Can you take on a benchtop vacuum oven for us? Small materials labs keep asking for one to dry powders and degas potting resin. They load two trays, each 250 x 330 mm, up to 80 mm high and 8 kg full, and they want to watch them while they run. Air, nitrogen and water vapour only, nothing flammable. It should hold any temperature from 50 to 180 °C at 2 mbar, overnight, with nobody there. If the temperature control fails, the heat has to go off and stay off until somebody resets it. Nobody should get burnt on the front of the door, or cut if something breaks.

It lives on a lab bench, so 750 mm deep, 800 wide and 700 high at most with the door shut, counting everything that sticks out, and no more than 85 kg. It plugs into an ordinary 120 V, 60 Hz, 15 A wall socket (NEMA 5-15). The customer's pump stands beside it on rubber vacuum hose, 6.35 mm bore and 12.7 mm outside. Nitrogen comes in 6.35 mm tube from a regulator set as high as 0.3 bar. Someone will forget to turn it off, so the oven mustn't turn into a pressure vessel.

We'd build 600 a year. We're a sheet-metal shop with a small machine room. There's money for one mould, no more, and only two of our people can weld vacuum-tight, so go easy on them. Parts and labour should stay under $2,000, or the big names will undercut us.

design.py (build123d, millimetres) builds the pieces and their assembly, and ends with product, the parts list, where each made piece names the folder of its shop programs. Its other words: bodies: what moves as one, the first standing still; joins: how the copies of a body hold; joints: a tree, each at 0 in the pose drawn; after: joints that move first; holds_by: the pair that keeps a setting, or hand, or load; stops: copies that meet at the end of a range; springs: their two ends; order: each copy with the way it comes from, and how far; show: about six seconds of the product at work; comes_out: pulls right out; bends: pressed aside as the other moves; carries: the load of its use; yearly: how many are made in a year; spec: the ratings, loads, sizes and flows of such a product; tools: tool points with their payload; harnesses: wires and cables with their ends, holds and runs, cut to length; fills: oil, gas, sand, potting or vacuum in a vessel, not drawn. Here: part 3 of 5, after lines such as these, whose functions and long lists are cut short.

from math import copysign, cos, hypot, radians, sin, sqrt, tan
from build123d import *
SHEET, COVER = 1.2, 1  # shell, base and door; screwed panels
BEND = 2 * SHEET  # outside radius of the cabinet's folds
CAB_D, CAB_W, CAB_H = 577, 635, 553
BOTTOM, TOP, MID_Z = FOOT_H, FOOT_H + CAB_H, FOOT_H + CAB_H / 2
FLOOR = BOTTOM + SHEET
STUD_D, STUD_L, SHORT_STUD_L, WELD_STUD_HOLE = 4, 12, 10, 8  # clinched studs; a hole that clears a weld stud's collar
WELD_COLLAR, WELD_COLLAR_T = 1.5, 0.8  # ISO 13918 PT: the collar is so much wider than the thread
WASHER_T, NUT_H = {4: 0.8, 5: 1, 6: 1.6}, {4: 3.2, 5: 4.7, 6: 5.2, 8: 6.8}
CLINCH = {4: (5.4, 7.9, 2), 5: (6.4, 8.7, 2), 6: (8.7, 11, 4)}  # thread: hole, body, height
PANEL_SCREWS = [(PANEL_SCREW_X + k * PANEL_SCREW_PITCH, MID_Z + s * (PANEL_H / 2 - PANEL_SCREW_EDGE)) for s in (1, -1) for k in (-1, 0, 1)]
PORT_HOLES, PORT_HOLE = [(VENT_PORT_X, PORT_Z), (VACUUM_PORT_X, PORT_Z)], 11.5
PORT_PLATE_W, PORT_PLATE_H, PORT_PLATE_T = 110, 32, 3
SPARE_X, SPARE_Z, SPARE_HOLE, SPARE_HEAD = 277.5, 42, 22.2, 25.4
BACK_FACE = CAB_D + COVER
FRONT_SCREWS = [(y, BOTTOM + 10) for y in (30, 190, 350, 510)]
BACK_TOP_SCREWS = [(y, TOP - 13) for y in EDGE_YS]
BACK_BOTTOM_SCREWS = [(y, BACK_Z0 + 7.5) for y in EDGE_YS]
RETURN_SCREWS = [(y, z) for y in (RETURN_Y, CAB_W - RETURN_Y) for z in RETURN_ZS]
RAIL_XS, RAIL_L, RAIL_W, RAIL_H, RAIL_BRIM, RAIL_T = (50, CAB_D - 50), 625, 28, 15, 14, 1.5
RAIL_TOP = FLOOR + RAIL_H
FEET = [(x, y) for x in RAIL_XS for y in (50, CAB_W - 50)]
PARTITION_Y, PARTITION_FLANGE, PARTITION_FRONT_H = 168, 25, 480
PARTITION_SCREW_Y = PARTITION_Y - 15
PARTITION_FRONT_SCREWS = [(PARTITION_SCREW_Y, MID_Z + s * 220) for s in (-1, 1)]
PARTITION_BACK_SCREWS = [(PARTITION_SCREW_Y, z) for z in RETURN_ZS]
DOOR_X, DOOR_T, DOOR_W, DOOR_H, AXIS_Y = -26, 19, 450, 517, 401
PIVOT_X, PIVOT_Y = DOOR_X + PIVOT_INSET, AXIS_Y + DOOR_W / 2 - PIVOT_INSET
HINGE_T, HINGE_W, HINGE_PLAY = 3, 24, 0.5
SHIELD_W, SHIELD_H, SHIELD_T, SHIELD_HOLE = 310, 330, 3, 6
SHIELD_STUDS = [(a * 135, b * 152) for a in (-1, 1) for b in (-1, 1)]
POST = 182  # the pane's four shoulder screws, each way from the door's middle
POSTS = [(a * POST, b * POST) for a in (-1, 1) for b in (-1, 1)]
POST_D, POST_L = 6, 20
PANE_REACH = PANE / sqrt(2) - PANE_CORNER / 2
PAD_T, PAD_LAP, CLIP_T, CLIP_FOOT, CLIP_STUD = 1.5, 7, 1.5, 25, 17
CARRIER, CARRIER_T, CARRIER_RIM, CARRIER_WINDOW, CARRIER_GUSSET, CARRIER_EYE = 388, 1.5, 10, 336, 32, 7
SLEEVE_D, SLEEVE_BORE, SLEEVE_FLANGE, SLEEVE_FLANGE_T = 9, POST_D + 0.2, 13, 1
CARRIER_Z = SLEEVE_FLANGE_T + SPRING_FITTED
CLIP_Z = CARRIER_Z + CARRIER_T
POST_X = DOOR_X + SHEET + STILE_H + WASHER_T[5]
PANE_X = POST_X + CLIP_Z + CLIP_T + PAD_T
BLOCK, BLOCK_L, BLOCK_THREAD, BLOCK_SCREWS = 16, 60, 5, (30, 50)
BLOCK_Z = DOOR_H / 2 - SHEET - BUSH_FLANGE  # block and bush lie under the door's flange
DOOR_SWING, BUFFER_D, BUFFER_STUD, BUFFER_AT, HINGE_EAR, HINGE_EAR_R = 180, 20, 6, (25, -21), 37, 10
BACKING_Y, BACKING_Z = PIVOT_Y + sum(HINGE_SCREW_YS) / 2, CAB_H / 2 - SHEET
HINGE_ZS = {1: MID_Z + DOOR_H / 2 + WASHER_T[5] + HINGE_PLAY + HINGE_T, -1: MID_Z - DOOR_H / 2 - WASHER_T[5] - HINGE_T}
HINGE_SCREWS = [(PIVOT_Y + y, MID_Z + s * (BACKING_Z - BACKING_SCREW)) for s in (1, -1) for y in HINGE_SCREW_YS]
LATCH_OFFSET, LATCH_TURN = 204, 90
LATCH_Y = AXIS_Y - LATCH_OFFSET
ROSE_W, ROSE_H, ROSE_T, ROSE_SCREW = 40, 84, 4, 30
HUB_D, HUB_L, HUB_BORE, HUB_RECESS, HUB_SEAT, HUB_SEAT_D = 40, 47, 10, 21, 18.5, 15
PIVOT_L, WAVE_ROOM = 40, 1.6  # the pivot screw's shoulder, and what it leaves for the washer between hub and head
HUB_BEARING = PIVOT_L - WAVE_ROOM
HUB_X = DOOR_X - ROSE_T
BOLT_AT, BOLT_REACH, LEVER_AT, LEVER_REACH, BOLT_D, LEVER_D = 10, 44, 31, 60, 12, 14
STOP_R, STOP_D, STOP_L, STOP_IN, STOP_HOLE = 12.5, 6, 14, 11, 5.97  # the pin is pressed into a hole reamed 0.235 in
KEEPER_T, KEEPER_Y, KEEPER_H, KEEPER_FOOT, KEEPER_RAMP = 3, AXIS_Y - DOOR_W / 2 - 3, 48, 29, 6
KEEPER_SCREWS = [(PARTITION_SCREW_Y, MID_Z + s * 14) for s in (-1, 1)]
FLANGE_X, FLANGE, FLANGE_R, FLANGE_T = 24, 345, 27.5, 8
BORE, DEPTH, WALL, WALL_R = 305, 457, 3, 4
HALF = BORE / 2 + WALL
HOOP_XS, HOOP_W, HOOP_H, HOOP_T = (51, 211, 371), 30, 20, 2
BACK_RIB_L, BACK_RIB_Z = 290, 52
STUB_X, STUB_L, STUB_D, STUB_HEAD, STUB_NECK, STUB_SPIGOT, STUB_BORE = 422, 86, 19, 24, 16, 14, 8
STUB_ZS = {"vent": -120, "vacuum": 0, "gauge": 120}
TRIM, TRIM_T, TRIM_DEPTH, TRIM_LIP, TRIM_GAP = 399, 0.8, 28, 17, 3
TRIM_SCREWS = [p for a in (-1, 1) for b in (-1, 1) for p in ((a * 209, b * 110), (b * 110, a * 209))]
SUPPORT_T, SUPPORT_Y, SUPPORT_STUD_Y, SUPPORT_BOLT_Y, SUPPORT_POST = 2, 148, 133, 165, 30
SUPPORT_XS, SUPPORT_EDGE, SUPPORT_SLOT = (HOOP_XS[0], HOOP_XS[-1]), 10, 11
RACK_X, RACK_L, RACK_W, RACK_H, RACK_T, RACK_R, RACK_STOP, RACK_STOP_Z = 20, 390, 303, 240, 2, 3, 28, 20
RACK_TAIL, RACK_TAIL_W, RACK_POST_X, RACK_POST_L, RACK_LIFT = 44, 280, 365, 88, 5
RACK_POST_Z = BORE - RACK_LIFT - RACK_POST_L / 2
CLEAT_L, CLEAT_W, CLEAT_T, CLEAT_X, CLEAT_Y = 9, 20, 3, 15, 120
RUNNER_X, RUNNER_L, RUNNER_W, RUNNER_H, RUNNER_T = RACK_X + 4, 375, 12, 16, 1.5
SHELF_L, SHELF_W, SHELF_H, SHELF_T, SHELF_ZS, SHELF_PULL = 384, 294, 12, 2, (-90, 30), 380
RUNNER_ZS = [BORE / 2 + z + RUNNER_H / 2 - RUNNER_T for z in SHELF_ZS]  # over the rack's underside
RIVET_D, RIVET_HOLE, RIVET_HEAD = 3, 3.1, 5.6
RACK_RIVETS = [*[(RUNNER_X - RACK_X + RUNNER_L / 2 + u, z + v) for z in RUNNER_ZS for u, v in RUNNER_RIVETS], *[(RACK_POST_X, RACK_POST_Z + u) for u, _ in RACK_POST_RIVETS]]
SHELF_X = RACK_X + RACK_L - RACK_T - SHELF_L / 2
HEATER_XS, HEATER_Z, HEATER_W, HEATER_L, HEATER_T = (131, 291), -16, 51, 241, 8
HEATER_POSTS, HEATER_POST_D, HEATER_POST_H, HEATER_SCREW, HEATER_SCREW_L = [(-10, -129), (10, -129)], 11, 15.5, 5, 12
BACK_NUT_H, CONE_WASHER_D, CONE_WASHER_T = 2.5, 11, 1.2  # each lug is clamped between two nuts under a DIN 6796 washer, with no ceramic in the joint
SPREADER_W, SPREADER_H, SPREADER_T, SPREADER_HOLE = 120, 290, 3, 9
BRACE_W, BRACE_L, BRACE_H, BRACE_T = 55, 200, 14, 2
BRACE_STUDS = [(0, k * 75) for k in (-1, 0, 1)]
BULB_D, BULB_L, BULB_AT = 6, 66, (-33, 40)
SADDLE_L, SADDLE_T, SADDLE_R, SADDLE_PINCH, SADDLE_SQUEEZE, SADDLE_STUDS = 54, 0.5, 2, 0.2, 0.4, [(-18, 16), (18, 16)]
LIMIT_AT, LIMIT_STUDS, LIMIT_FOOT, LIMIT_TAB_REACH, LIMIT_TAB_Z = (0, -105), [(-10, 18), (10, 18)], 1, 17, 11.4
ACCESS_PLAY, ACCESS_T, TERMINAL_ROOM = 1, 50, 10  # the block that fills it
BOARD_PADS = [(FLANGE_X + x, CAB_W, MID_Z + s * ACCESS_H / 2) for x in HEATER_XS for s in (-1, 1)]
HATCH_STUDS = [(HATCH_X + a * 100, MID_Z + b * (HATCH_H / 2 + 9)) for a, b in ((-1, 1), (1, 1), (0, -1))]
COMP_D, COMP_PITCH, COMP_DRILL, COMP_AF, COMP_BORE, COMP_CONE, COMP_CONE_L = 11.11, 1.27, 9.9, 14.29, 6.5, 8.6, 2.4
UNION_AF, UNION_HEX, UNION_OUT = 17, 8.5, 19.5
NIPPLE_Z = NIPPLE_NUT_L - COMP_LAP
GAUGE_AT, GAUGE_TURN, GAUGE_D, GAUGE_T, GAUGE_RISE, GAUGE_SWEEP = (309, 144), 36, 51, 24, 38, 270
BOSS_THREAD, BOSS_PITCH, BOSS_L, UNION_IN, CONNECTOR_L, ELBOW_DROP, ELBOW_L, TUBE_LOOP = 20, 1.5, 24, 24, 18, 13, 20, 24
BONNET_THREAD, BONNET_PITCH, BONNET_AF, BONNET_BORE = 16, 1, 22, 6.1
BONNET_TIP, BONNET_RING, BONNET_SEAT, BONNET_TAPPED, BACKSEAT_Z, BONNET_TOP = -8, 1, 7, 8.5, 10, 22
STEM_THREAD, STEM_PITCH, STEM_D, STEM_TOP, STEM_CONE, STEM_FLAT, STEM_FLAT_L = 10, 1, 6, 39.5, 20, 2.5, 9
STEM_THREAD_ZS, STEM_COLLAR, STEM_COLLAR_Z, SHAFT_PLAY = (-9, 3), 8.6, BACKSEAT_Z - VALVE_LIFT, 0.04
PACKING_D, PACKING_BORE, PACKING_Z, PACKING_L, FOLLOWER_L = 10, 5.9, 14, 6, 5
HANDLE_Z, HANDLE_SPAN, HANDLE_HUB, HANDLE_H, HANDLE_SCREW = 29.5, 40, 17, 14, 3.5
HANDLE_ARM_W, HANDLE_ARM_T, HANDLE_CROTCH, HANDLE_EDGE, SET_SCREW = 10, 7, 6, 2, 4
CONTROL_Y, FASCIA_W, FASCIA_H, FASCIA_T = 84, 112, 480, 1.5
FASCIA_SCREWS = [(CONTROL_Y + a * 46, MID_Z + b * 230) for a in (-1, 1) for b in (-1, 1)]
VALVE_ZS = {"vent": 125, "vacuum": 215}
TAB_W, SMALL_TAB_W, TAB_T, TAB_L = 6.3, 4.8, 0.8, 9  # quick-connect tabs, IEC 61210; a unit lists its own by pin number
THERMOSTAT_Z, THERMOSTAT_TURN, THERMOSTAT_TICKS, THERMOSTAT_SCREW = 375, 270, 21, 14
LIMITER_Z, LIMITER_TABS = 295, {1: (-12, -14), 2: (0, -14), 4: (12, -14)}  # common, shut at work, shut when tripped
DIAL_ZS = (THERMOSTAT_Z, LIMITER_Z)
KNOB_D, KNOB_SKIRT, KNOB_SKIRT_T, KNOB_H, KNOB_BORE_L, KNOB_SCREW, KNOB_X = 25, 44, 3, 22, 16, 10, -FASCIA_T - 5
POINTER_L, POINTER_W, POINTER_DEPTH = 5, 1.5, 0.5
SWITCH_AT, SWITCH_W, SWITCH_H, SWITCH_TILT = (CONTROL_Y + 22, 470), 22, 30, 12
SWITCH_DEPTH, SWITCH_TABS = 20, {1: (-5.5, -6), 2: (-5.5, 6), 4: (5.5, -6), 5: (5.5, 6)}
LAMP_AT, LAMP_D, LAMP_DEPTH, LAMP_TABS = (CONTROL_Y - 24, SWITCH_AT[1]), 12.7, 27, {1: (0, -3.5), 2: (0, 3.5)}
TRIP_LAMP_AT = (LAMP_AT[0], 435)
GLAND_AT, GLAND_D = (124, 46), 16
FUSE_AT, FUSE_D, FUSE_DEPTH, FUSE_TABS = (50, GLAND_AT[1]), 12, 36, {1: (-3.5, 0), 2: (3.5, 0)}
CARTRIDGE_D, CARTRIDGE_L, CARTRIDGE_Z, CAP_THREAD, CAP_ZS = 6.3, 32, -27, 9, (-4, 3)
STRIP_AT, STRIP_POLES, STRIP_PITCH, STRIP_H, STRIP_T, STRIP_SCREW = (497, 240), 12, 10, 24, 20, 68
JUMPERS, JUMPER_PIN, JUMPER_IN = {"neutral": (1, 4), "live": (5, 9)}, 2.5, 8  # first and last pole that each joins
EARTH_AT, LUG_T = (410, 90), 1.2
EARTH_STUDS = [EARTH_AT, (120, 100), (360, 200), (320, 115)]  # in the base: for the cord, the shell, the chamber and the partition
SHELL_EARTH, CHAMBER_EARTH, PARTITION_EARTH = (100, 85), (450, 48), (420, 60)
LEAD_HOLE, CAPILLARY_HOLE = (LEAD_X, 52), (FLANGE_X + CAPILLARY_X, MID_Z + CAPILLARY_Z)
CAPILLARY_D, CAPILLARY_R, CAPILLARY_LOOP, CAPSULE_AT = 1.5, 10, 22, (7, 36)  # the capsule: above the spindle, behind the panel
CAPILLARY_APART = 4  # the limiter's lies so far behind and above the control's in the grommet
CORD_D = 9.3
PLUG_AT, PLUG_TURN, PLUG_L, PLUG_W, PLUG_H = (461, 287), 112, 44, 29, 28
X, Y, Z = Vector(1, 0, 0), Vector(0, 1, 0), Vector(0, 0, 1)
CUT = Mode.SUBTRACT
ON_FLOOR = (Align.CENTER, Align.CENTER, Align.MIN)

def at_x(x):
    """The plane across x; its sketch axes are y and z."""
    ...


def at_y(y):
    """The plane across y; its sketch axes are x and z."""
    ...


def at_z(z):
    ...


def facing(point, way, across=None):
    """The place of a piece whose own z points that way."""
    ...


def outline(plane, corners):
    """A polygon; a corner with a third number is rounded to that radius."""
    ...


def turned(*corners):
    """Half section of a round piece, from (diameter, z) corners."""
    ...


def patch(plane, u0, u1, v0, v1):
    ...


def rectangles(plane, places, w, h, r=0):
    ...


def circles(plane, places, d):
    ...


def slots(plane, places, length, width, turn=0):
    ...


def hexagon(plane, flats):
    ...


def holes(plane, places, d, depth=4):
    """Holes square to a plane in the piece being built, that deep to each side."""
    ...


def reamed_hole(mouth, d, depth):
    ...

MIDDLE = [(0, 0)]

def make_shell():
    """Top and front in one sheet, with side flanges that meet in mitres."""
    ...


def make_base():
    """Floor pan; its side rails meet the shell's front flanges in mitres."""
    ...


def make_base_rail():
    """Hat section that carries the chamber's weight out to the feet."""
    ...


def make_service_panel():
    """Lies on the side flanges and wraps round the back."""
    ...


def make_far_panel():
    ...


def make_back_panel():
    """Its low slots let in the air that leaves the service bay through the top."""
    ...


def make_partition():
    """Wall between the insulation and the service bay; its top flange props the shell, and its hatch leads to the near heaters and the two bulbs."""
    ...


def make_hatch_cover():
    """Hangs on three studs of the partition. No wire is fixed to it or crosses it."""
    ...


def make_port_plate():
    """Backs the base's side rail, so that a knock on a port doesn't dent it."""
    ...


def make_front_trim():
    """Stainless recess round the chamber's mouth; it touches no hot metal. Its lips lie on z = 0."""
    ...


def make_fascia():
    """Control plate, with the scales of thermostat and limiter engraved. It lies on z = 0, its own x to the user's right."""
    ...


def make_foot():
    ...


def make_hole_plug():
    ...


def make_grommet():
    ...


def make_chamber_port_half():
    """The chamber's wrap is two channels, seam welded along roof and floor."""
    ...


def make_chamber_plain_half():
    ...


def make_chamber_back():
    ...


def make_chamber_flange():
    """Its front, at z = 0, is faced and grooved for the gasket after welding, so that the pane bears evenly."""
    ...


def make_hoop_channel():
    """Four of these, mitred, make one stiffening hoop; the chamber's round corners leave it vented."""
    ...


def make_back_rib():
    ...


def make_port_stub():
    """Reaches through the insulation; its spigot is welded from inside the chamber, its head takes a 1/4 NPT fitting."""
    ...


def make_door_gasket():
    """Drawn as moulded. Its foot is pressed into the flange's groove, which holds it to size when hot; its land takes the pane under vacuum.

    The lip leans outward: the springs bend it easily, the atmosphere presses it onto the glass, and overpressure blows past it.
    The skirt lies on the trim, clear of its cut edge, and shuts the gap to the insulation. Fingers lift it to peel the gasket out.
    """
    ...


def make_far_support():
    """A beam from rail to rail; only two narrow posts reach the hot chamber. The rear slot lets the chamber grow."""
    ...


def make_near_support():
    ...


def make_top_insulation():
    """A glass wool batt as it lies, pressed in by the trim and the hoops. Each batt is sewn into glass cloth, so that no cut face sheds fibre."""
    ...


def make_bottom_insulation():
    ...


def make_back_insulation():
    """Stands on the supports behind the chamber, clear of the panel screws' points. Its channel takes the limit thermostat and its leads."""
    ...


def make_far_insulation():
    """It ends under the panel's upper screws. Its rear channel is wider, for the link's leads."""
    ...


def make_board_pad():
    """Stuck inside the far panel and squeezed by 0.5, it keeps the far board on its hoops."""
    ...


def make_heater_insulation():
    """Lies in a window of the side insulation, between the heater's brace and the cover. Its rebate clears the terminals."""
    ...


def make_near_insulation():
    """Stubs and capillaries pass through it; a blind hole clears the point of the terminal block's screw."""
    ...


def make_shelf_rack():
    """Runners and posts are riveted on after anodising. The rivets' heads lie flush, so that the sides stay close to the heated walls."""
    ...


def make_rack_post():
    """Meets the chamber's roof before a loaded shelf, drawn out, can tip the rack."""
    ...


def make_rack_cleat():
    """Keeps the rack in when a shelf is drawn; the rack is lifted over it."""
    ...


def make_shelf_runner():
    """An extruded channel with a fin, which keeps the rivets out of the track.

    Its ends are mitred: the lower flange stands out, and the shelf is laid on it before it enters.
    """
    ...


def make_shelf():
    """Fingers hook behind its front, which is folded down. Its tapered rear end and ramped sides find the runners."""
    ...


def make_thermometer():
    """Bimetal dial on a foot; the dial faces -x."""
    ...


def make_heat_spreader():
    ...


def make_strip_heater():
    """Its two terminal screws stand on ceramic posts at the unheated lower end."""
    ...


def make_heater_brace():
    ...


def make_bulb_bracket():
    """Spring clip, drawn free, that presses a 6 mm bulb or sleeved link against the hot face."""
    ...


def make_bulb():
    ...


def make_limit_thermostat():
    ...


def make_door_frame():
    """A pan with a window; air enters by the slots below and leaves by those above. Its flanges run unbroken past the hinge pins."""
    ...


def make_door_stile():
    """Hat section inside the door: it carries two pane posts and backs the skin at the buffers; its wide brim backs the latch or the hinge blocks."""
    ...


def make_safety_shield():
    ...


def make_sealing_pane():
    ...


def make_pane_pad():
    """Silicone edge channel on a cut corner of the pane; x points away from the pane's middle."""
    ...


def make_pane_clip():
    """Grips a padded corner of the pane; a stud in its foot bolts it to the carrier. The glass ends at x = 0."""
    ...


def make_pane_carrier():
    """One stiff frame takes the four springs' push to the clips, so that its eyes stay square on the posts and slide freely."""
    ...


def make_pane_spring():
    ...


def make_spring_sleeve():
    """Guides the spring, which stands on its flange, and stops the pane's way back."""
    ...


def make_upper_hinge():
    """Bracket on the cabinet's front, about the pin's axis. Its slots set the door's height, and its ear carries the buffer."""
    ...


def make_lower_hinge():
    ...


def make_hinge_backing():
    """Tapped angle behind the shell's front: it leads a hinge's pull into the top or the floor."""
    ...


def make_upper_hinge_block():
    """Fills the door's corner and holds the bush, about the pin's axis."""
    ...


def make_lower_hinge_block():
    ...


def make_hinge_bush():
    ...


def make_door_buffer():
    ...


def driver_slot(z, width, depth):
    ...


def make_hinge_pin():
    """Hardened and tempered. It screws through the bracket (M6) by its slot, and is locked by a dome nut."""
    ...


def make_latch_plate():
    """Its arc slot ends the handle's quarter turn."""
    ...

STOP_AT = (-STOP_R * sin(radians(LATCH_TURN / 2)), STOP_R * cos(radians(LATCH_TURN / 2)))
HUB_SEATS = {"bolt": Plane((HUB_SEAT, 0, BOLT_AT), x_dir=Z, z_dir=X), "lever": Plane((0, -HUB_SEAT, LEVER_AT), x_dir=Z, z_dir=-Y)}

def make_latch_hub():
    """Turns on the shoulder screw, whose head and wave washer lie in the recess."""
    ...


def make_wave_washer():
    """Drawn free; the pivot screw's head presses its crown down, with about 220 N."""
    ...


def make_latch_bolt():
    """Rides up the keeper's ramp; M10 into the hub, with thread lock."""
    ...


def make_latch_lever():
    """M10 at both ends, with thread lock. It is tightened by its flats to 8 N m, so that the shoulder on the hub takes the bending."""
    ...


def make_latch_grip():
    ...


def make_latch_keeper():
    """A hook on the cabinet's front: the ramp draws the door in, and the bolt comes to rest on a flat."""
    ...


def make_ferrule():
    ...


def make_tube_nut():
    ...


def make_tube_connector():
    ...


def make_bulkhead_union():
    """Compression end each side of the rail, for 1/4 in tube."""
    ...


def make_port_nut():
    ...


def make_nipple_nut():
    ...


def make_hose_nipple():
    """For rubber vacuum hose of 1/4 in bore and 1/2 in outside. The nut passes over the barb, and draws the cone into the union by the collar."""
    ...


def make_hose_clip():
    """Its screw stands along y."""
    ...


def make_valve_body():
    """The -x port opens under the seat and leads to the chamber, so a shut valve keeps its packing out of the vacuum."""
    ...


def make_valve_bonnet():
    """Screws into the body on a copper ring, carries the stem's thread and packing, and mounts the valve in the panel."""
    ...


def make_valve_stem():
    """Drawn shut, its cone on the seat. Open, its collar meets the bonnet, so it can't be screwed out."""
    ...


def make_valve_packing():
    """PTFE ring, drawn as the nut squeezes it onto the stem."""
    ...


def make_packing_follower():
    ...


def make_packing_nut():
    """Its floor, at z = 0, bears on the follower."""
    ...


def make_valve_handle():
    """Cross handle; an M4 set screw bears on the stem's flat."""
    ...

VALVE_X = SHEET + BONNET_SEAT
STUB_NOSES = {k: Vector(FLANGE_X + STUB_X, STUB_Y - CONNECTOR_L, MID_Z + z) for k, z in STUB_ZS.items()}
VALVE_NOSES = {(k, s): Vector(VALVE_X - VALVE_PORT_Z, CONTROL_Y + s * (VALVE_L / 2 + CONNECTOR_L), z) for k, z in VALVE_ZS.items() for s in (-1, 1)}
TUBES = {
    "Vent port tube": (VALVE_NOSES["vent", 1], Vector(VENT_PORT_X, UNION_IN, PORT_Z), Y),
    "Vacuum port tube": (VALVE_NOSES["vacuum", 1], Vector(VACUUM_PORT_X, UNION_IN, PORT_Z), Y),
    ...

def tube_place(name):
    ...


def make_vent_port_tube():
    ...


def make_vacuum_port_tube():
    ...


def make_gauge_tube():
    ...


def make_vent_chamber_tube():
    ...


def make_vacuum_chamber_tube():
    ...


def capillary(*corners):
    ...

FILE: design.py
def make_capillary():
    """From the bulb's top over the front hoop, and out through insulation and partition to the capsule, with its spare length in two turns."""
    (x, z), (bulb_x, bulb_y, bulb_z) = CAPILLARY_HOLE, (BULB * Pos(BULB_L / 2, 0, BULB_D / 2)).position
    knee, loop_y, capsule_z = bulb_x - 15, CONTROL_Y + 30, THERMOSTAT_Z + CAPSULE_AT[0]
    turns = [(x - k / 2, loop_y + a * CAPILLARY_LOOP, z + b * CAPILLARY_LOOP) for k, (a, b) in enumerate([(0, 0), (0, 1), (1, 1), (1, 0)] * 2 + [(0, 0)])]
    return capillary((bulb_x, bulb_y, bulb_z), (bulb_x, bulb_y, z), (knee, bulb_y, z), (x, bulb_y - knee + x, z), *turns,
                     (turns[-1][0], CONTROL_Y, capsule_z), (SHEET + CAPSULE_AT[1], CONTROL_Y, capsule_z))


def make_limiter_capillary():
    """From the bulb's top forward over both hoops, out through the same grommet, and down to the capsule, with its spare length in one turn."""
    (x, z), (bulb_x, bulb_y, bulb_z) = (c + CAPILLARY_APART for c in CAPILLARY_HOLE), (LIMITER_BULB * Pos(BULB_L / 2, 0, BULB_D / 2)).position
    over, loop_y, capsule_z = AXIS_Y - HALF - HOOP_H - 2.5, CONTROL_Y + 60, LIMITER_Z + CAPSULE_AT[0]
    turn = [(x - k / 2, loop_y - a * CAPILLARY_LOOP, capsule_z + b * CAPILLARY_LOOP) for k, (a, b) in enumerate([(0, 0), (1, 0), (1, 1), (0, 1), (0, 0)])]
    return capillary((bulb_x, bulb_y, bulb_z), (bulb_x, bulb_y, bulb_z + 6), (bulb_x, over, z), (x, over, z), (x, loop_y, z), *turn,
                     (turn[-1][0], CONTROL_Y, capsule_z), (SHEET + CAPSULE_AT[1], CONTROL_Y, capsule_z))


def make_thermostat_spindle():
    with BuildPart() as part:
        extrude(circles(at_z(-15), MIDDLE, STEM_D - SHAFT_PLAY), 37)
        extrude(patch(at_y(-STEM_FLAT), -3, 3, 8, 22), 1, -Y, mode=CUT)
    return part.part


def make_thermostat_knob():
    """Its grip is knurled. The groove in its skirt is the pointer; the set screw lies opposite."""
    with BuildPart() as part:
        revolve(turned((0, 0), (KNOB_SKIRT - 0.6, 0), (KNOB_SKIRT, 0.3), (KNOB_SKIRT, KNOB_SKIRT_T - 0.3), (KNOB_SKIRT - 0.6, KNOB_SKIRT_T),
                       (KNOB_D, KNOB_SKIRT_T, 2), (KNOB_D, KNOB_H, 2), (0, KNOB_H)))
        reamed_hole(facing((0, 0, 0), -Z), STEM_D, KNOB_BORE_L)
        extrude(circles(at_y(0), [(0, KNOB_SCREW)], SET_SCREW), KNOB_D, -Y, mode=CUT)
        extrude(slots(at_z(KNOB_SKIRT_T), [(0, KNOB_SKIRT / 2)], 2 * POINTER_L, POINTER_W, 90), POINTER_DEPTH, -Z, mode=CUT)
    return part.part


def make_power_switch():
    """Two-pole rocker switch that snaps into the fascia."""
    h = SWITCH_H / 2
    with BuildPart() as part:
        extrude(rectangles(at_z(0), MIDDLE, SWITCH_W + 3, SWITCH_H + 3, 1.5), 2)
        extrude(rectangles(at_z(0), MIDDLE, SWITCH_W, SWITCH_H), SWITCH_DEPTH, -Z)
        for s in (-1, 1):
            for x in (-6, 6):
                extrude(outline(at_x(x), [(s * h, -FASCIA_T), (s * (h + 0.7), -FASCIA_T), (s * h, -9)]), 2, both=True)
        extrude(rectangles(at_z(-SWITCH_DEPTH), SWITCH_TABS.values(), TAB_W, TAB_T), TAB_L, -Z)
        extrude(rectangles(at_z(2), MIDDLE, SWITCH_W - 3, SWITCH_H - 3), 10, -Z, mode=CUT)
        holes(at_x(0), MIDDLE, 2.1, SWITCH_W / 2 - 0.5)
    return part.part


def make_switch_rocker():
    with BuildPart() as part:
        extrude(outline(at_x(0), [(-12, -3), (12, -3), (12, 6, 1), (0, 4.5, 20), (-12, 6, 1)]), SWITCH_W / 2 - 1.6, both=True)
        extrude(circles(at_x(0), MIDDLE, 2), SWITCH_W / 2 - 0.6, both=True)
    return part.part


def make_heat_lamp():
    with BuildPart() as part:
        revolve(turned((0, -LAMP_DEPTH), (LAMP_D, -LAMP_DEPTH), (LAMP_D, -9), (LAMP_D + 1.1, -FASCIA_T), (LAMP_D, -FASCIA_T), (LAMP_D, 0),
                       (16, 0), (16, 1.5), (12, 1.5), (12, 6, 3), (0, 6)))
        extrude(rectangles(at_z(-LAMP_DEPTH), LAMP_TABS.values(), SMALL_TAB_W, TAB_T), TAB_L, -Z)
    return part.part


def make_fuse_holder():
    tip, face = CAP_ZS
    with BuildPart() as part:
        revolve(turned((0, -FUSE_DEPTH), (FUSE_D - 1.5, -FUSE_DEPTH), (FUSE_D - 1.5, -12), (FUSE_D, -12), (FUSE_D, 0), (17, 0), (17, face), (0, face)))
        extrude(rectangles(at_z(-FUSE_DEPTH), FUSE_TABS.values(), TAB_T, TAB_W), TAB_L, -Z)
        holes(at_z(face), MIDDLE, CARTRIDGE_D + 0.2, face - CARTRIDGE_Z)
        holes(at_z(face), MIDDLE, CAP_THREAD, face - tip + 2)
    return part.part


def make_fuse():
    """Ceramic cartridge with two end caps."""
    with BuildPart() as part:
        Cylinder(CARTRIDGE_D / 2 - 0.3, CARTRIDGE_L, align=ON_FLOOR)
        with Locations((0, 0, 0), (0, 0, CARTRIDGE_L - CARTRIDGE_D)):
            Cylinder(CARTRIDGE_D / 2, CARTRIDGE_D, align=ON_FLOOR)
    return part.part


def make_fuse_cap():
    """Screws into the holder, and presses the cartridge onto the far contact."""
    tip, face = CAP_ZS
    with BuildPart() as part:
        revolve(turned((0, tip), (CAP_THREAD, tip), (CAP_THREAD, face), (14, face), (14, 12, 1.5), (0, 12)))
        holes(at_z(tip), MIDDLE, CARTRIDGE_D + 0.2, CARTRIDGE_Z + CARTRIDGE_L - tip)
        driver_slot(12, 1.2, 1.5)
    return part.part


def make_cord_gland():
    with BuildPart() as part:
        revolve(turned((0, -8), (GLAND_D, -8), (GLAND_D, 0), (15.2, 0), (15.2, 5.5), (21.2, 5.5), (21.2, 19), (15.2, 25), (0, 25)))
        extrude(hexagon(at_z(0), 19), 3.5)
        Hole(CORD_D / 2)
    return part.part


POLE_XS = [(k - (STRIP_POLES - 1) / 2) * STRIP_PITCH for k in range(STRIP_POLES)]


def make_terminal_block():
    """Feed-through screw terminals: wires enter from above and below, and jumpers plug in between the screws."""
    screws = [(x, s * STRIP_H / 4) for x in POLE_XS for s in (-1, 1)]
    with BuildPart() as part:
        Box(STRIP_POLES * STRIP_PITCH + 2, STRIP_H, STRIP_T, align=ON_FLOOR)
        Box(2 * STRIP_SCREW + 12, 14, 3, align=ON_FLOOR)
        holes(at_z(0), [(-STRIP_SCREW, 0), (STRIP_SCREW, 0)], 4.5)
        holes(at_z(STRIP_T), screws, 5.5, 3)
        extrude(rectangles(at_z(STRIP_T - 3), screws, 0.8, 5), 1, -Z, mode=CUT)
        holes(at_z(STRIP_T), [(x, 0) for x in POLE_XS], JUMPER_PIN, JUMPER_IN + 1)
        for s in (-1, 1):
            holes(at_y(s * STRIP_H / 2), [(x, STRIP_T / 2) for x in POLE_XS], 4.5, 1)
    return part.part


def make_jumper(first, last):
    """Insulated comb with a pin for each pole."""
    xs = POLE_XS[first - 1:last]
    with BuildPart() as part:
        extrude(patch(at_z(0), xs[0] - 4, xs[-1] + 4, -2, 2), 4)
        extrude(circles(at_z(0), [(x, 0) for x in xs], JUMPER_PIN), JUMPER_IN, -Z)
    return part.part


def make_mains_plug():
    """Moulded body: the cord enters at z = 0."""
    with BuildPart() as part:
        loft([rectangles(at_z(z), MIDDLE, w, h, r) for z, w, h, r in ((0, 15, 15, 7), (8, 18, 18, 8), (21, PLUG_W, PLUG_H, 7))], ruled=True)
        extrude(rectangles(at_z(21), MIDDLE, PLUG_W, PLUG_H, 7), PLUG_L - 21)
        extrude(circles(at_x(0), [(s * (PLUG_H / 2 + 13.5), PLUG_L - 11) for s in (-1, 1)], 30), PLUG_W, both=True, mode=CUT)
    return part.part


def make_plug_pins():
    """NEMA 5-15P: two blades 12.7 apart, and the earth pin 11.9 from their line."""
    with BuildPart() as part:
        extrude(rectangles(at_z(PLUG_L), MIDDLE, 17, 19, 3), 0.3)
        extrude(rectangles(at_z(PLUG_L), [(-6.35, -5), (6.35, -5)], 1.5, 6.35), 16)
        extrude(circles(at_z(PLUG_L), [(0, 6.9)], 4.75), 19)
    return part.part


# ---------------------------------------------------------------- standard parts

def make_pan_screw(d, length):
    head, high = {4: (8, 3.1), 4.2: (8, 3.4), 5: (9.5, 3.7)}[d]
    point = [(0.8, -length), (d, 3.4 - length)] if d == 4.2 else [(d - 1, -length), (d, 0.5 - length)]
    with BuildPart() as part:
        revolve(turned((0, -length), *point, (d, 0), (head, 0), (head, high, 1.9), (0, high)))
        for size in ((d, 0.9), (0.9, d)):
            extrude(rectangles(at_z(high), MIDDLE, *size), 1.8, -Z, mode=CUT)
    return part.part


def make_hex_bolt(d, length, flats, high):
    with BuildPart() as part:
        extrude(hexagon(at_z(0), flats), high)
        extrude(circles(at_z(0), MIDDLE, d), length, -Z)
    return part.part


def make_shoulder_screw(d, length, thread, thread_l, head, high):
    """ISO 7379, with the shoulder's seat at z = 0."""
    with BuildPart() as part:
        revolve(turned((0, -thread_l), (thread, -thread_l), (thread, 0), (d - SHAFT_PLAY, 0), (d - SHAFT_PLAY, length), (head, length), (head, length + high, 0.5), (0, length + high)))
        extrude(hexagon(at_z(length + high), d / 2), high / 2, -Z, mode=CUT)
    return part.part


def make_set_screw(d, length):
    with BuildPart() as part:
        revolve(turned((0, -length), (d - 1, -length), (d, 0.5 - length), (d, 0), (0, 0)))
        extrude(hexagon(at_z(0), d / 2), 2.3, -Z, mode=CUT)
    return part.part


def make_nut(d, flats, high, collar=0):
    with BuildPart() as part:
        extrude(hexagon(at_z(0), flats), high)
        if collar:
            Cylinder(flats / 2 - 0.3, high + collar, align=ON_FLOOR)
        Hole(d / 2)
    return part.part


def make_dome_nut():
    with BuildPart() as part:
        extrude(hexagon(at_z(0), 10), 5)
        revolve(turned((0, 0), (9.5, 0), (9.5, 12, 4.5), (0, 12)))
        Hole(3, 7.2)
    return part.part


def make_clinch_nut(d):
    shank, body, high = CLINCH[d]
    with BuildPart() as part:
        revolve(turned((d, -0.9), (shank, -0.9), (shank, 0), (body, 0), (body, high), (d, high)))
    return part.part


def make_ring(bore, d, length):
    with BuildPart() as part:
        Cylinder(d / 2, length, align=ON_FLOOR)
        Hole(bore / 2)
    return part.part


def make_toothed_washer():
    """DIN 6797 A for M4, pressed flat: its teeth bite into the sheet under an earth lug, or through the coat under a screw's head."""
    with BuildPart() as part:
        add(make_ring(4.3, 8, WASHER_T[4]))
        with PolarLocations(4, 8):
            Box(1.8, 1, WASHER_T[4], align=ON_FLOOR, mode=CUT)
    return part.part


def make_weld_stud(d, length):
    with BuildPart() as part:
        revolve(turned((0, 0), (d + WELD_COLLAR, 0), (d + WELD_COLLAR, WELD_COLLAR_T), (d, WELD_COLLAR_T), (d, length - 0.5), (d - 1, length), (0, length)))
    return part.part


def make_rivet(grip):
    """Countersunk solid rivet, as set."""
    head, tail = RIVET_HEAD - 0.2, 1.5 * RIVET_D
    with BuildPart() as part:
        revolve(turned((0, -grip - RIVET_D / 2), (tail, -grip - RIVET_D / 2, 0.5), (tail, -grip), (RIVET_D, -grip), (RIVET_D, (RIVET_D - RIVET_HEAD) / 2), (head, -0.1), (0, -0.1)))
    return part.part


def make_pin(d, length):
    with BuildPart() as part:
        revolve(turned((0, 0), (d, 0), (d, length - 0.4), (d - 0.8, length), (0, length)))
    return part.part


# ---------------------------------------------------------------- places

CHAMBER = Pos(FLANGE_X, AXIS_Y, MID_Z)
DOOR = Pos(DOOR_X, AXIS_Y, MID_Z)
DOOR_INSIDE = facing((DOOR_X + SHEET, AXIS_Y, MID_Z), X)
LATCH = facing((HUB_X, LATCH_Y, MID_Z), -X, -Y)
RACK = CHAMBER * Pos(RACK_X, 0, -BORE / 2)
RIVET_SEATS = [facing((x, s * RACK_W / 2, z), Y * s) for s in (-1, 1) for x, z in RACK_RIVETS]
CHAMBER_BACK = CHAMBER * facing((DEPTH + WALL, 0, 0), X)
HEATERS = [CHAMBER * facing((x, s * HALF, 0), Y * s, X * -s) for s in (-1, 1) for x in HEATER_XS]
SADDLES = BULB, LINK, LIMITER_BULB = [HEATERS[k] * Pos(*BULB_AT, SPREADER_T) * Rot(0, 0, 90) for k in (0, 3, 1)]
LIMIT = CHAMBER_BACK * Pos(*LIMIT_AT)
HEATER_STUDS = [place * Pos(*p) for place in HEATERS for p in BRACE_STUDS]
HEATER_LUGS = [[place * Pos(*p, SPREADER_T + HEATER_POST_H + BACK_NUT_H) for p in HEATER_POSTS] for place in HEATERS]
SADDLE_SEATS, LIMIT_SEATS = [place * Pos(*p) for place in SADDLES for p in SADDLE_STUDS], [LIMIT * Pos(*p) for p in LIMIT_STUDS]
SENSOR_STUDS = [place * Pos(0, 0, -SPREADER_T) for place in SADDLE_SEATS] + LIMIT_SEATS
SENSOR_SEATS = [place * Pos(0, 0, t) for seats, t in ((SADDLE_SEATS, SADDLE_T), (LIMIT_SEATS, LIMIT_FOOT)) for place in seats]
SUPPORT_STUDS = [CHAMBER * facing((x, s * SUPPORT_STUD_Y, -HALF - HOOP_H), -Z) for x in SUPPORT_XS for s in (-1, 1)]
SUPPORT_BOLTS = [(x, AXIS_Y + s * SUPPORT_BOLT_Y) for x in RAIL_XS for s in (-1, 1)]
BRACE_Z = SPREADER_T + HEATER_T
MOUNTS = [facing((POST_X, AXIS_Y + y, MID_Z + z), X, Vector(0, y, z)) for y, z in POSTS]
CLIPS = [place * Pos(PANE_REACH - POST * sqrt(2), 0, CLIP_Z) for place in MOUNTS]
CLIP_STUDS = [place * facing((-CLIP_STUD, 0, CLIP_T), -Z) for place in CLIPS]
PINS = [facing((PIVOT_X, PIVOT_Y, HINGE_ZS[s]), Z * s) for s in (1, -1)]
VALVES = [facing((VALVE_X, CONTROL_Y, z), -X) for z in VALVE_ZS.values()]
PORTS = [facing((x, 0, z), -Y) for x, z in PORT_HOLES]
NOSES = [facing(nose, way) for *ends, way in TUBES.values() for nose in ends]
GAUGE_WAY = Vector(-cos(radians(GAUGE_TURN)), -sin(radians(GAUGE_TURN)), 0)
GAUGE = facing((*GAUGE_AT, TOP + GAUGE_RISE), GAUGE_WAY, Z.cross(GAUGE_WAY))
DIALS = THERMOSTAT, LIMITER = [facing((SHEET, CONTROL_Y, z), -X, -Y) for z in DIAL_ZS]
SPINDLES = [place * Rot(0, 0, THERMOSTAT_TURN / 2) for place in DIALS]
KNOBS = [place * Pos(0, 0, SHEET - KNOB_X) for place in SPINDLES]
SWITCH = facing((-FASCIA_T, *SWITCH_AT), -X, -Y)
LAMP, TRIP_LAMP = (facing((-FASCIA_T, *p), -X, -Y) for p in (LAMP_AT, TRIP_LAMP_AT))
GLAND = facing((CAB_D, *GLAND_AT), X)
FUSE = facing((CAB_D, *FUSE_AT), X)
STRIP = facing((STRIP_AT[0], PARTITION_Y, STRIP_AT[1]), -Y)
# A clinch stud doesn't hold in stainless: the chamber's earth stud is welded on, and its lug lies between two nuts.
CHAMBER_STUD = facing((CHAMBER_EARTH[0], AXIS_Y - SUPPORT_Y - SUPPORT_T, CHAMBER_EARTH[1]), -Y)

EARTH_SEATS = [*[Pos(*p, FLOOR) for p in EARTH_STUDS], facing((SHEET, *SHELL_EARTH), X), facing((PARTITION_EARTH[0], PARTITION_Y, PARTITION_EARTH[1]), -Y),
               CHAMBER_STUD * Pos(0, 0, WELD_COLLAR_T + NUT_H[4])]
# These M4 screws have four full threads in their nuts, and stand on toothed washers, which earth the coated panels, the thermostat and the limiter.
FASCIA_SEATS = [facing((-FASCIA_T, *p), -X) for p in FASCIA_SCREWS]
THERMOSTAT_SEATS = [place * Pos(s * THERMOSTAT_SCREW, 0, SHEET + FASCIA_T) for place in DIALS for s in (-1, 1)]
BACK_SEATS = [facing((BACK_FACE, *p), X) for p in PARTITION_BACK_SCREWS]
RETURN_SEATS = [facing((BACK_FACE + COVER, *p), X) for p in RETURN_SCREWS]
ON_WASHER = Pos(0, 0, WASHER_T[4])
PANEL_NUTS = [*[facing((SHEET, *p), X) for p in FASCIA_SCREWS], *[facing((CAB_D - COVER, *p), -X) for p in PARTITION_BACK_SCREWS], *[facing((CAB_D, *p), -X) for p in RETURN_SCREWS]]
PLUG_WAY = Vector(cos(radians(PLUG_TURN)), sin(radians(PLUG_TURN)), 0)
PLUG = facing((*PLUG_AT, TOP + PLUG_W / 2), PLUG_WAY, Z)

if __name__ == "__main__":
    tapping_screw, screw_m4, screw_m5 = make_pan_screw(4.2, 9.5), make_pan_screw(4, 8), make_pan_screw(5, 12)
    stud_m4, nut_m4 = make_pin(STUD_D, SHORT_STUD_L), make_nut(4, 7, NUT_H[4])
    washer_m6, nut_m6, nut_m5, lock_nut_m4 = make_ring(6.4, 12, WASHER_T[6]), make_nut(6, 10, NUT_H[6]), make_nut(5, 8, NUT_H[5]), make_nut(4, 7, 3.2, 1.8)
    clinch_m5, clinch_m6, toothed_washer = make_clinch_nut(5), make_clinch_nut(6), make_toothed_washer()
    long_stud, short_stud, rivet = make_weld_stud(6, 25), make_weld_stud(6, 16), make_rivet(RACK_T + RUNNER_T)
    hoop_channel, connector, tube_nut, ferrule = make_hoop_channel(), make_tube_connector(), make_tube_nut(), make_ferrule()
    assembly = Compound(children=[
        Location() * make_base(),  # Base-1
        *[Pos(x, CAB_W / 2, FLOOR) * make_base_rail() for x in RAIL_XS],  # Base rail
        *[Pos(x, y, FLOOR) * clinch_m6 for x, y in FEET],  # Foot nut
        *[facing((x, y, RAIL_TOP - RAIL_T), -Z) * clinch_m6 for x, y in SUPPORT_BOLTS],  # Rail nut
        *[Pos(x, y, BOTTOM) * make_foot() for x, y in FEET],  # Foot
        Location() * make_shell(),  # Shell-1
        *[facing((0, *p), -X) * tapping_screw for p in FRONT_SCREWS + PARTITION_FRONT_SCREWS],  # Shell screw
        Location() * make_partition(),  # Partition-1
        *[Pos(x, PARTITION_SCREW_Y, RAIL_TOP + COVER) * tapping_screw for x in RAIL_XS],  # Partition screw
        Location() * make_hatch_cover(),  # Hatch cover-1
        *[facing((x, PARTITION_Y + COVER, z), -Y) * stud_m4 for x, z in HATCH_STUDS],  # Hatch stud
        *[facing((x, PARTITION_Y - COVER, z), -Y) * lock_nut_m4 for x, z in HATCH_STUDS],  # Hatch nut
        *[facing((x, PARTITION_Y, z), Y) * make_grommet() for x, z in (LEAD_HOLE, CAPILLARY_HOLE)],  # Grommet
        Location() * make_back_panel(),  # Back panel-1
        *[facing((BACK_FACE, *p), X) * tapping_screw for p in BACK_TOP_SCREWS + BACK_BOTTOM_SCREWS],  # Back panel screw
        *[seat * ON_WASHER * screw_m4 for seat in BACK_SEATS],  # Back bonding screw
        *[place * make_clinch_nut(4) for place in PANEL_NUTS],  # Panel nut
        Location() * make_service_panel(),  # Service panel-1
        Location() * make_far_panel(),  # Far panel-1
        *[facing((x, -COVER, z), -Y) * tapping_screw for x, z in PANEL_SCREWS],  # Service panel screw
        *[facing((x, CAB_W + COVER, z), Y) * tapping_screw for x, z in PANEL_SCREWS],  # Far panel screw
        *[seat * ON_WASHER * screw_m4 for seat in RETURN_SEATS],  # Panel return screw
        facing((0, AXIS_Y, MID_Z), -X) * make_front_trim(),  # Front trim-1
        *[facing((-TRIM_T, AXIS_Y + y, MID_Z + z), -X) * tapping_screw for y, z in TRIM_SCREWS],  # Trim screw
        facing((0, CONTROL_Y, MID_Z), -X, -Y) * make_fascia(),  # Fascia-1
        *[seat * ON_WASHER * screw_m4 for seat in FASCIA_SEATS],  # Fascia screw
        facing((SPARE_X, 0, SPARE_Z), -Y) * make_hole_plug(),  # Hole plug-1

        CHAMBER * make_chamber_port_half(),  # Chamber port half-1
        CHAMBER * make_chamber_plain_half(),  # Chamber plain half-1
        CHAMBER_BACK * Pos(0, 0, -WALL) * make_chamber_back(),  # Chamber back-1
        CHAMBER * facing((0, 0, 0), X) * make_chamber_flange(),  # Chamber flange-1
        *[CHAMBER * facing(X * x + way * (HALF + HOOP_H), -way, X.cross(way)) * hoop_channel for way in (-Z, -Y, Y, Z) for x in HOOP_XS],  # Hoop channel
        *[CHAMBER_BACK * facing((0, s * BACK_RIB_Z, HOOP_H), -Z) * make_back_rib() for s in (-1, 1)],  # Back rib
        *[CHAMBER * facing((STUB_X, -HALF, z), -Y) * make_port_stub() for z in STUB_ZS.values()],  # Port stub
        *[place * long_stud for place in HEATER_STUDS],  # Heater stud
        *[place * short_stud for place in SENSOR_STUDS],  # Sensor stud
        *[place * short_stud for place in SUPPORT_STUDS],  # Support stud
        CHAMBER * facing((0, 0, 0), -X) * make_door_gasket(),  # Door gasket-1
        CHAMBER * make_near_support(),  # Near support-1
        CHAMBER * make_far_support(),  # Far support-1
        *[place * Pos(0, 0, SUPPORT_T) * washer_m6 for place in SUPPORT_STUDS],  # Support washer
        *[place * Pos(0, 0, SUPPORT_T + WASHER_T[6]) * nut_m6 for place in SUPPORT_STUDS],  # Support nut
        *[place * Pos(0, 0, SUPPORT_T + WASHER_T[6] + NUT_H[6]) * nut_m6 for place in SUPPORT_STUDS[2:]],  # Support lock nut
        *[Pos(x, y, RAIL_TOP + SUPPORT_T) * washer_m6 for x, y in SUPPORT_BOLTS],  # Rail washer
        *[Pos(x, y, RAIL_TOP + SUPPORT_T + WASHER_T[6]) * make_hex_bolt(6, 12, 10, 4) for x, y in SUPPORT_BOLTS],  # Rail bolt
        CHAMBER * make_bottom_insulation(),  # Bottom insulation-1
        CHAMBER * make_top_insulation(),  # Top insulation-1
        CHAMBER * make_back_insulation(),  # Back insulation-1
        CHAMBER * make_near_insulation(),  # Near insulation-1
        CHAMBER * make_far_insulation(),  # Far insulation-1
        *[place * Pos(0, -ACCESS_PLAY / 2, BRACE_Z + BRACE_H) * make_heater_insulation() for place in HEATERS],  # Heater insulation
        *[facing(at, -Y) * make_board_pad() for at in BOARD_PADS],  # Board pad
        *[CHAMBER * Pos(CLEAT_X, s * CLEAT_Y, -BORE / 2) * make_rack_cleat() for s in (-1, 1)],  # Rack cleat
        RACK * make_shelf_rack(),  # Shelf rack-1
        *[RACK * facing((RACK_POST_X, s * (RACK_W / 2 - RACK_T), RACK_POST_Z), Y * -s, Z) * make_rack_post() for s in (-1, 1)],  # Rack post
        *[RACK * facing((RUNNER_X - RACK_X + RUNNER_L / 2, s * (RACK_W / 2 - RACK_T), z), Y * -s, X * s) * make_shelf_runner() for s in (-1, 1) for z in RUNNER_ZS],  # Shelf runner
        *[RACK * seat * rivet for seat in RIVET_SEATS],  # Rack rivet
        *[CHAMBER * Pos(SHELF_X, 0, z) * make_shelf() for z in SHELF_ZS],  # Shelf
        CHAMBER * Pos(60, 0, SHELF_ZS[1] + SHELF_T) * make_thermometer(),  # Thermometer-1

        *[place * make_heat_spreader() for place in HEATERS],  # Heat spreader
        *[place * Pos(0, 0, SPREADER_T) * make_strip_heater() for place in HEATERS],  # Strip heater
        *[place * Pos(0, 0, BRACE_Z) * make_heater_brace() for place in HEATERS],  # Heater brace
        *[place * Pos(0, 0, BRACE_Z + BRACE_T) * washer_m6 for place in HEATER_STUDS],  # Heater washer
        *[place * Pos(0, 0, BRACE_Z + BRACE_T + WASHER_T[6]) * nut_m6 for place in HEATER_STUDS],  # Heater nut
        *[lug * Pos(0, 0, -BACK_NUT_H) * make_nut(HEATER_SCREW, 8, BACK_NUT_H) for lugs in HEATER_LUGS for lug in lugs],  # Lug back nut
        *[lug * Pos(0, 0, LUG_T) * make_ring(5.3, CONE_WASHER_D, CONE_WASHER_T) for lugs in HEATER_LUGS for lug in lugs],  # Lug washer
        *[lug * Pos(0, 0, LUG_T + CONE_WASHER_T) * nut_m5 for lugs in HEATER_LUGS for lug in lugs],  # Lug nut
        *[place * make_bulb_bracket() for place in SADDLES],  # Bulb bracket
        BULB * make_bulb(),  # Sensing bulb-1
        LIMITER_BULB * make_bulb(),  # Limiter bulb-1
        LINK * make_bulb(),  # Fusible link-1
        LIMIT * make_limit_thermostat(),  # Limit thermostat-1
        *[place * washer_m6 for place in SENSOR_SEATS],  # Sensor washer
        *[place * Pos(0, 0, WASHER_T[6]) * nut_m6 for place in SENSOR_SEATS],  # Sensor nut

        DOOR * make_door_frame(),  # Door frame-1
        *[DOOR_INSIDE * Rot(0, 0, turn) * Pos(POST, 0) * make_door_stile() for turn in (180, 0)],  # Door stile
        *[place * facing((0, 0, -WASHER_T[5] - SHEET), -Z) * clinch_m5 for place in MOUNTS],  # Stile nut
        *[place * Pos(0, 0, -WASHER_T[5]) * make_ring(5.3, 10, WASHER_T[5]) for place in MOUNTS],  # Stile washer
        *[DOOR_INSIDE * Pos(*p, -SHEET) * make_pin(STUD_D, STUD_L) for p in SHIELD_STUDS],  # Shield stud
        DOOR_INSIDE * make_safety_shield(),  # Safety shield-1
        *[DOOR_INSIDE * Pos(*p, SHIELD_T) * make_ring(4.3, 9, WASHER_T[4]) for p in SHIELD_STUDS],  # Shield washer
        *[DOOR_INSIDE * Pos(*p, SHIELD_T + WASHER_T[4]) * lock_nut_m4 for p in SHIELD_STUDS],  # Shield nut
        facing((PANE_X, AXIS_Y, MID_Z), X) * make_sealing_pane(),  # Sealing pane-1
        *[place * Pos(0, 0, CLIP_T + PAD_T) * make_pane_pad() for place in CLIPS],  # Pane pad
        *[place * make_pane_clip() for place in CLIPS],  # Pane clip
        *[place * stud_m4 for place in CLIP_STUDS],  # Clip stud
        facing((POST_X + CARRIER_Z, AXIS_Y, MID_Z), X) * make_pane_carrier(),  # Pane carrier-1
        *[place * Pos(0, 0, CLIP_T + CARRIER_T) * toothed_washer for place in CLIP_STUDS],  # Clip washer
        *[place * Pos(0, 0, CLIP_T + CARRIER_T + WASHER_T[4]) * nut_m4 for place in CLIP_STUDS],  # Clip nut
        *[place * Pos(0, 0, SLEEVE_FLANGE_T) * make_pane_spring() for place in MOUNTS],  # Pane spring
        *[place * make_spring_sleeve() for place in MOUNTS],  # Spring sleeve
        *[place * make_shoulder_screw(POST_D, POST_L, 5, 9.5, 10, 4.5) for place in MOUNTS],  # Pane screw
        Pos(PIVOT_X, PIVOT_Y, HINGE_ZS[1]) * make_upper_hinge(),  # Upper hinge-1
        Pos(PIVOT_X, PIVOT_Y, HINGE_ZS[-1]) * make_lower_hinge(),  # Lower hinge-1
        *[facing((SHEET, BACKING_Y, MID_Z + s * BACKING_Z), Z * -s) * make_hinge_backing() for s in (1, -1)],  # Hinge backing
        *[facing((-HINGE_T, *p), -X) * screw_m5 for p in HINGE_SCREWS],  # Hinge screw
        Pos(PIVOT_X, PIVOT_Y, MID_Z + BLOCK_Z) * make_upper_hinge_block(),  # Upper hinge block-1
        Pos(PIVOT_X, PIVOT_Y, MID_Z - BLOCK_Z) * make_lower_hinge_block(),  # Lower hinge block-1
        *[DOOR * facing((BEND + BLOCK / 2, DOOR_W / 2, s * (BLOCK_Z - z)), Y) * screw_m5 for s in (1, -1) for z in BLOCK_SCREWS],  # Block screw
        *[facing((PIVOT_X, PIVOT_Y, MID_Z + s * BLOCK_Z), Z * s) * make_hinge_bush() for s in (1, -1)],  # Hinge bush
        *[facing((PIVOT_X, PIVOT_Y, MID_Z + s * DOOR_H / 2), Z * s) * make_ring(5.3, 10, WASHER_T[5]) for s in (1, -1)],  # Hinge washer
        *[facing((-HINGE_T, PIVOT_Y + BUFFER_AT[0], HINGE_ZS[s] + s * BUFFER_AT[1]), -X) * make_door_buffer() for s in (1, -1)],  # Door buffer
        *[place * make_hinge_pin() for place in PINS],  # Hinge pin
        *[place * make_dome_nut() for place in PINS],  # Hinge dome nut
        LATCH * Pos(0, 0, -ROSE_T) * make_latch_plate(),  # Latch plate-1
        *[LATCH * Pos(0, s * ROSE_SCREW) * screw_m5 for s in (-1, 1)],  # Latch plate screw
        *[DOOR_INSIDE * Pos(-LATCH_OFFSET, s * ROSE_SCREW, SHEET) * nut_m5 for s in (-1, 1)],  # Latch plate nut
        LATCH * make_latch_hub(),  # Latch hub-1
        LATCH * Pos(*STOP_AT, STOP_IN - STOP_L) * make_pin(STOP_D, STOP_L),  # Latch stop pin-1
        LATCH * HUB_SEATS["bolt"].location * make_latch_bolt(),  # Latch bolt-1
        LATCH * HUB_SEATS["lever"].location * make_latch_lever(),  # Latch lever-1
        LATCH * facing((0, -LEVER_REACH, LEVER_AT), -Y) * make_latch_grip(),  # Latch grip-1
        LATCH * Pos(0, 0, HUB_BEARING) * make_wave_washer(),  # Latch wave washer-1
        LATCH * make_shoulder_screw(HUB_BORE, PIVOT_L, 8, 13, 16, 7),  # Latch pivot screw-1
        DOOR_INSIDE * Pos(-LATCH_OFFSET, 0, SHEET) * make_nut(8, 13, NUT_H[8]),  # Latch pivot nut-1
        Pos(0, KEEPER_Y, MID_Z) * make_latch_keeper(),  # Latch keeper-1
        *[facing((SHEET + COVER, *p), X) * clinch_m5 for p in KEEPER_SCREWS],  # Keeper nut
        *[facing((-KEEPER_T, *p), -X) * screw_m5 for p in KEEPER_SCREWS],  # Keeper screw

        *[place * make_valve_body() for place in VALVES],  # Valve body
        *[place * make_ring(BONNET_THREAD + 0.2, 20, BONNET_RING) for place in VALVES],  # Bonnet seal
        *[place * make_valve_bonnet() for place in VALVES],  # Valve bonnet
        *[place * make_valve_stem() for place in VALVES],  # Valve stem
        *[place * Pos(0, 0, PACKING_Z) * make_valve_packing() for place in VALVES],  # Valve packing
        *[place * Pos(0, 0, PACKING_Z + PACKING_L) * make_packing_follower() for place in VALVES],  # Packing follower
        *[place * Pos(0, 0, PACKING_Z + PACKING_L + FOLLOWER_L) * make_packing_nut() for place in VALVES],  # Packing nut
        *[place * Pos(0, 0, VALVE_X + FASCIA_T) * make_nut(BONNET_THREAD, BONNET_AF, 3) for place in VALVES],  # Valve panel nut
        *[place * Pos(0, 0, HANDLE_Z) * make_valve_handle() for place in VALVES],  # Valve handle
        *[place * facing((0, STEM_FLAT + 6, HANDLE_Z + HANDLE_SCREW), Y) * make_set_screw(SET_SCREW, 6) for place in VALVES],  # Handle set screw
        *[facing(nose - Y * s * CONNECTOR_L, Y * s) * connector for (_, s), nose in VALVE_NOSES.items()],  # Valve connector
        *[facing(nose + Y * CONNECTOR_L, -Y) * connector for nose in STUB_NOSES.values()],  # Stub connector
        tube_place("Vent port tube") * make_vent_port_tube(),  # Vent port tube-1
        tube_place("Vacuum port tube") * make_vacuum_port_tube(),  # Vacuum port tube-1
        tube_place("Gauge tube") * make_gauge_tube(),  # Gauge tube-1
        tube_place("Vent chamber tube") * make_vent_chamber_tube(),  # Vent chamber tube-1
        tube_place("Vacuum chamber tube") * make_vacuum_chamber_tube(),  # Vacuum chamber tube-1
        *[place * tube_nut for place in NOSES],  # Tube nut
        *[place * ferrule for place in NOSES],  # Tube ferrule
        *[place * make_bulkhead_union() for place in PORTS],  # Bulkhead union
        Location() * make_port_plate(),  # Port plate-1
        *[place * facing((0, 0, -SHEET - PORT_PLATE_T), -Z) * make_nut(COMP_D, UNION_AF, 6) for place in PORTS],  # Union lock nut
        PORTS[0] * Pos(0, 0, UNION_OUT) * ferrule,  # Port ferrule-1
        PORTS[0] * Pos(0, 0, UNION_OUT) * make_port_nut(),  # Port nut-1
        PORTS[1] * Pos(0, 0, UNION_OUT) * make_nipple_nut(),  # Nipple nut-1
        PORTS[1] * Pos(0, 0, UNION_OUT) * make_hose_nipple(),  # Hose nipple-1
        PORTS[1] * Pos(0, 0, UNION_OUT + NIPPLE_Z + 1) * make_hose_clip(),  # Hose clip-1
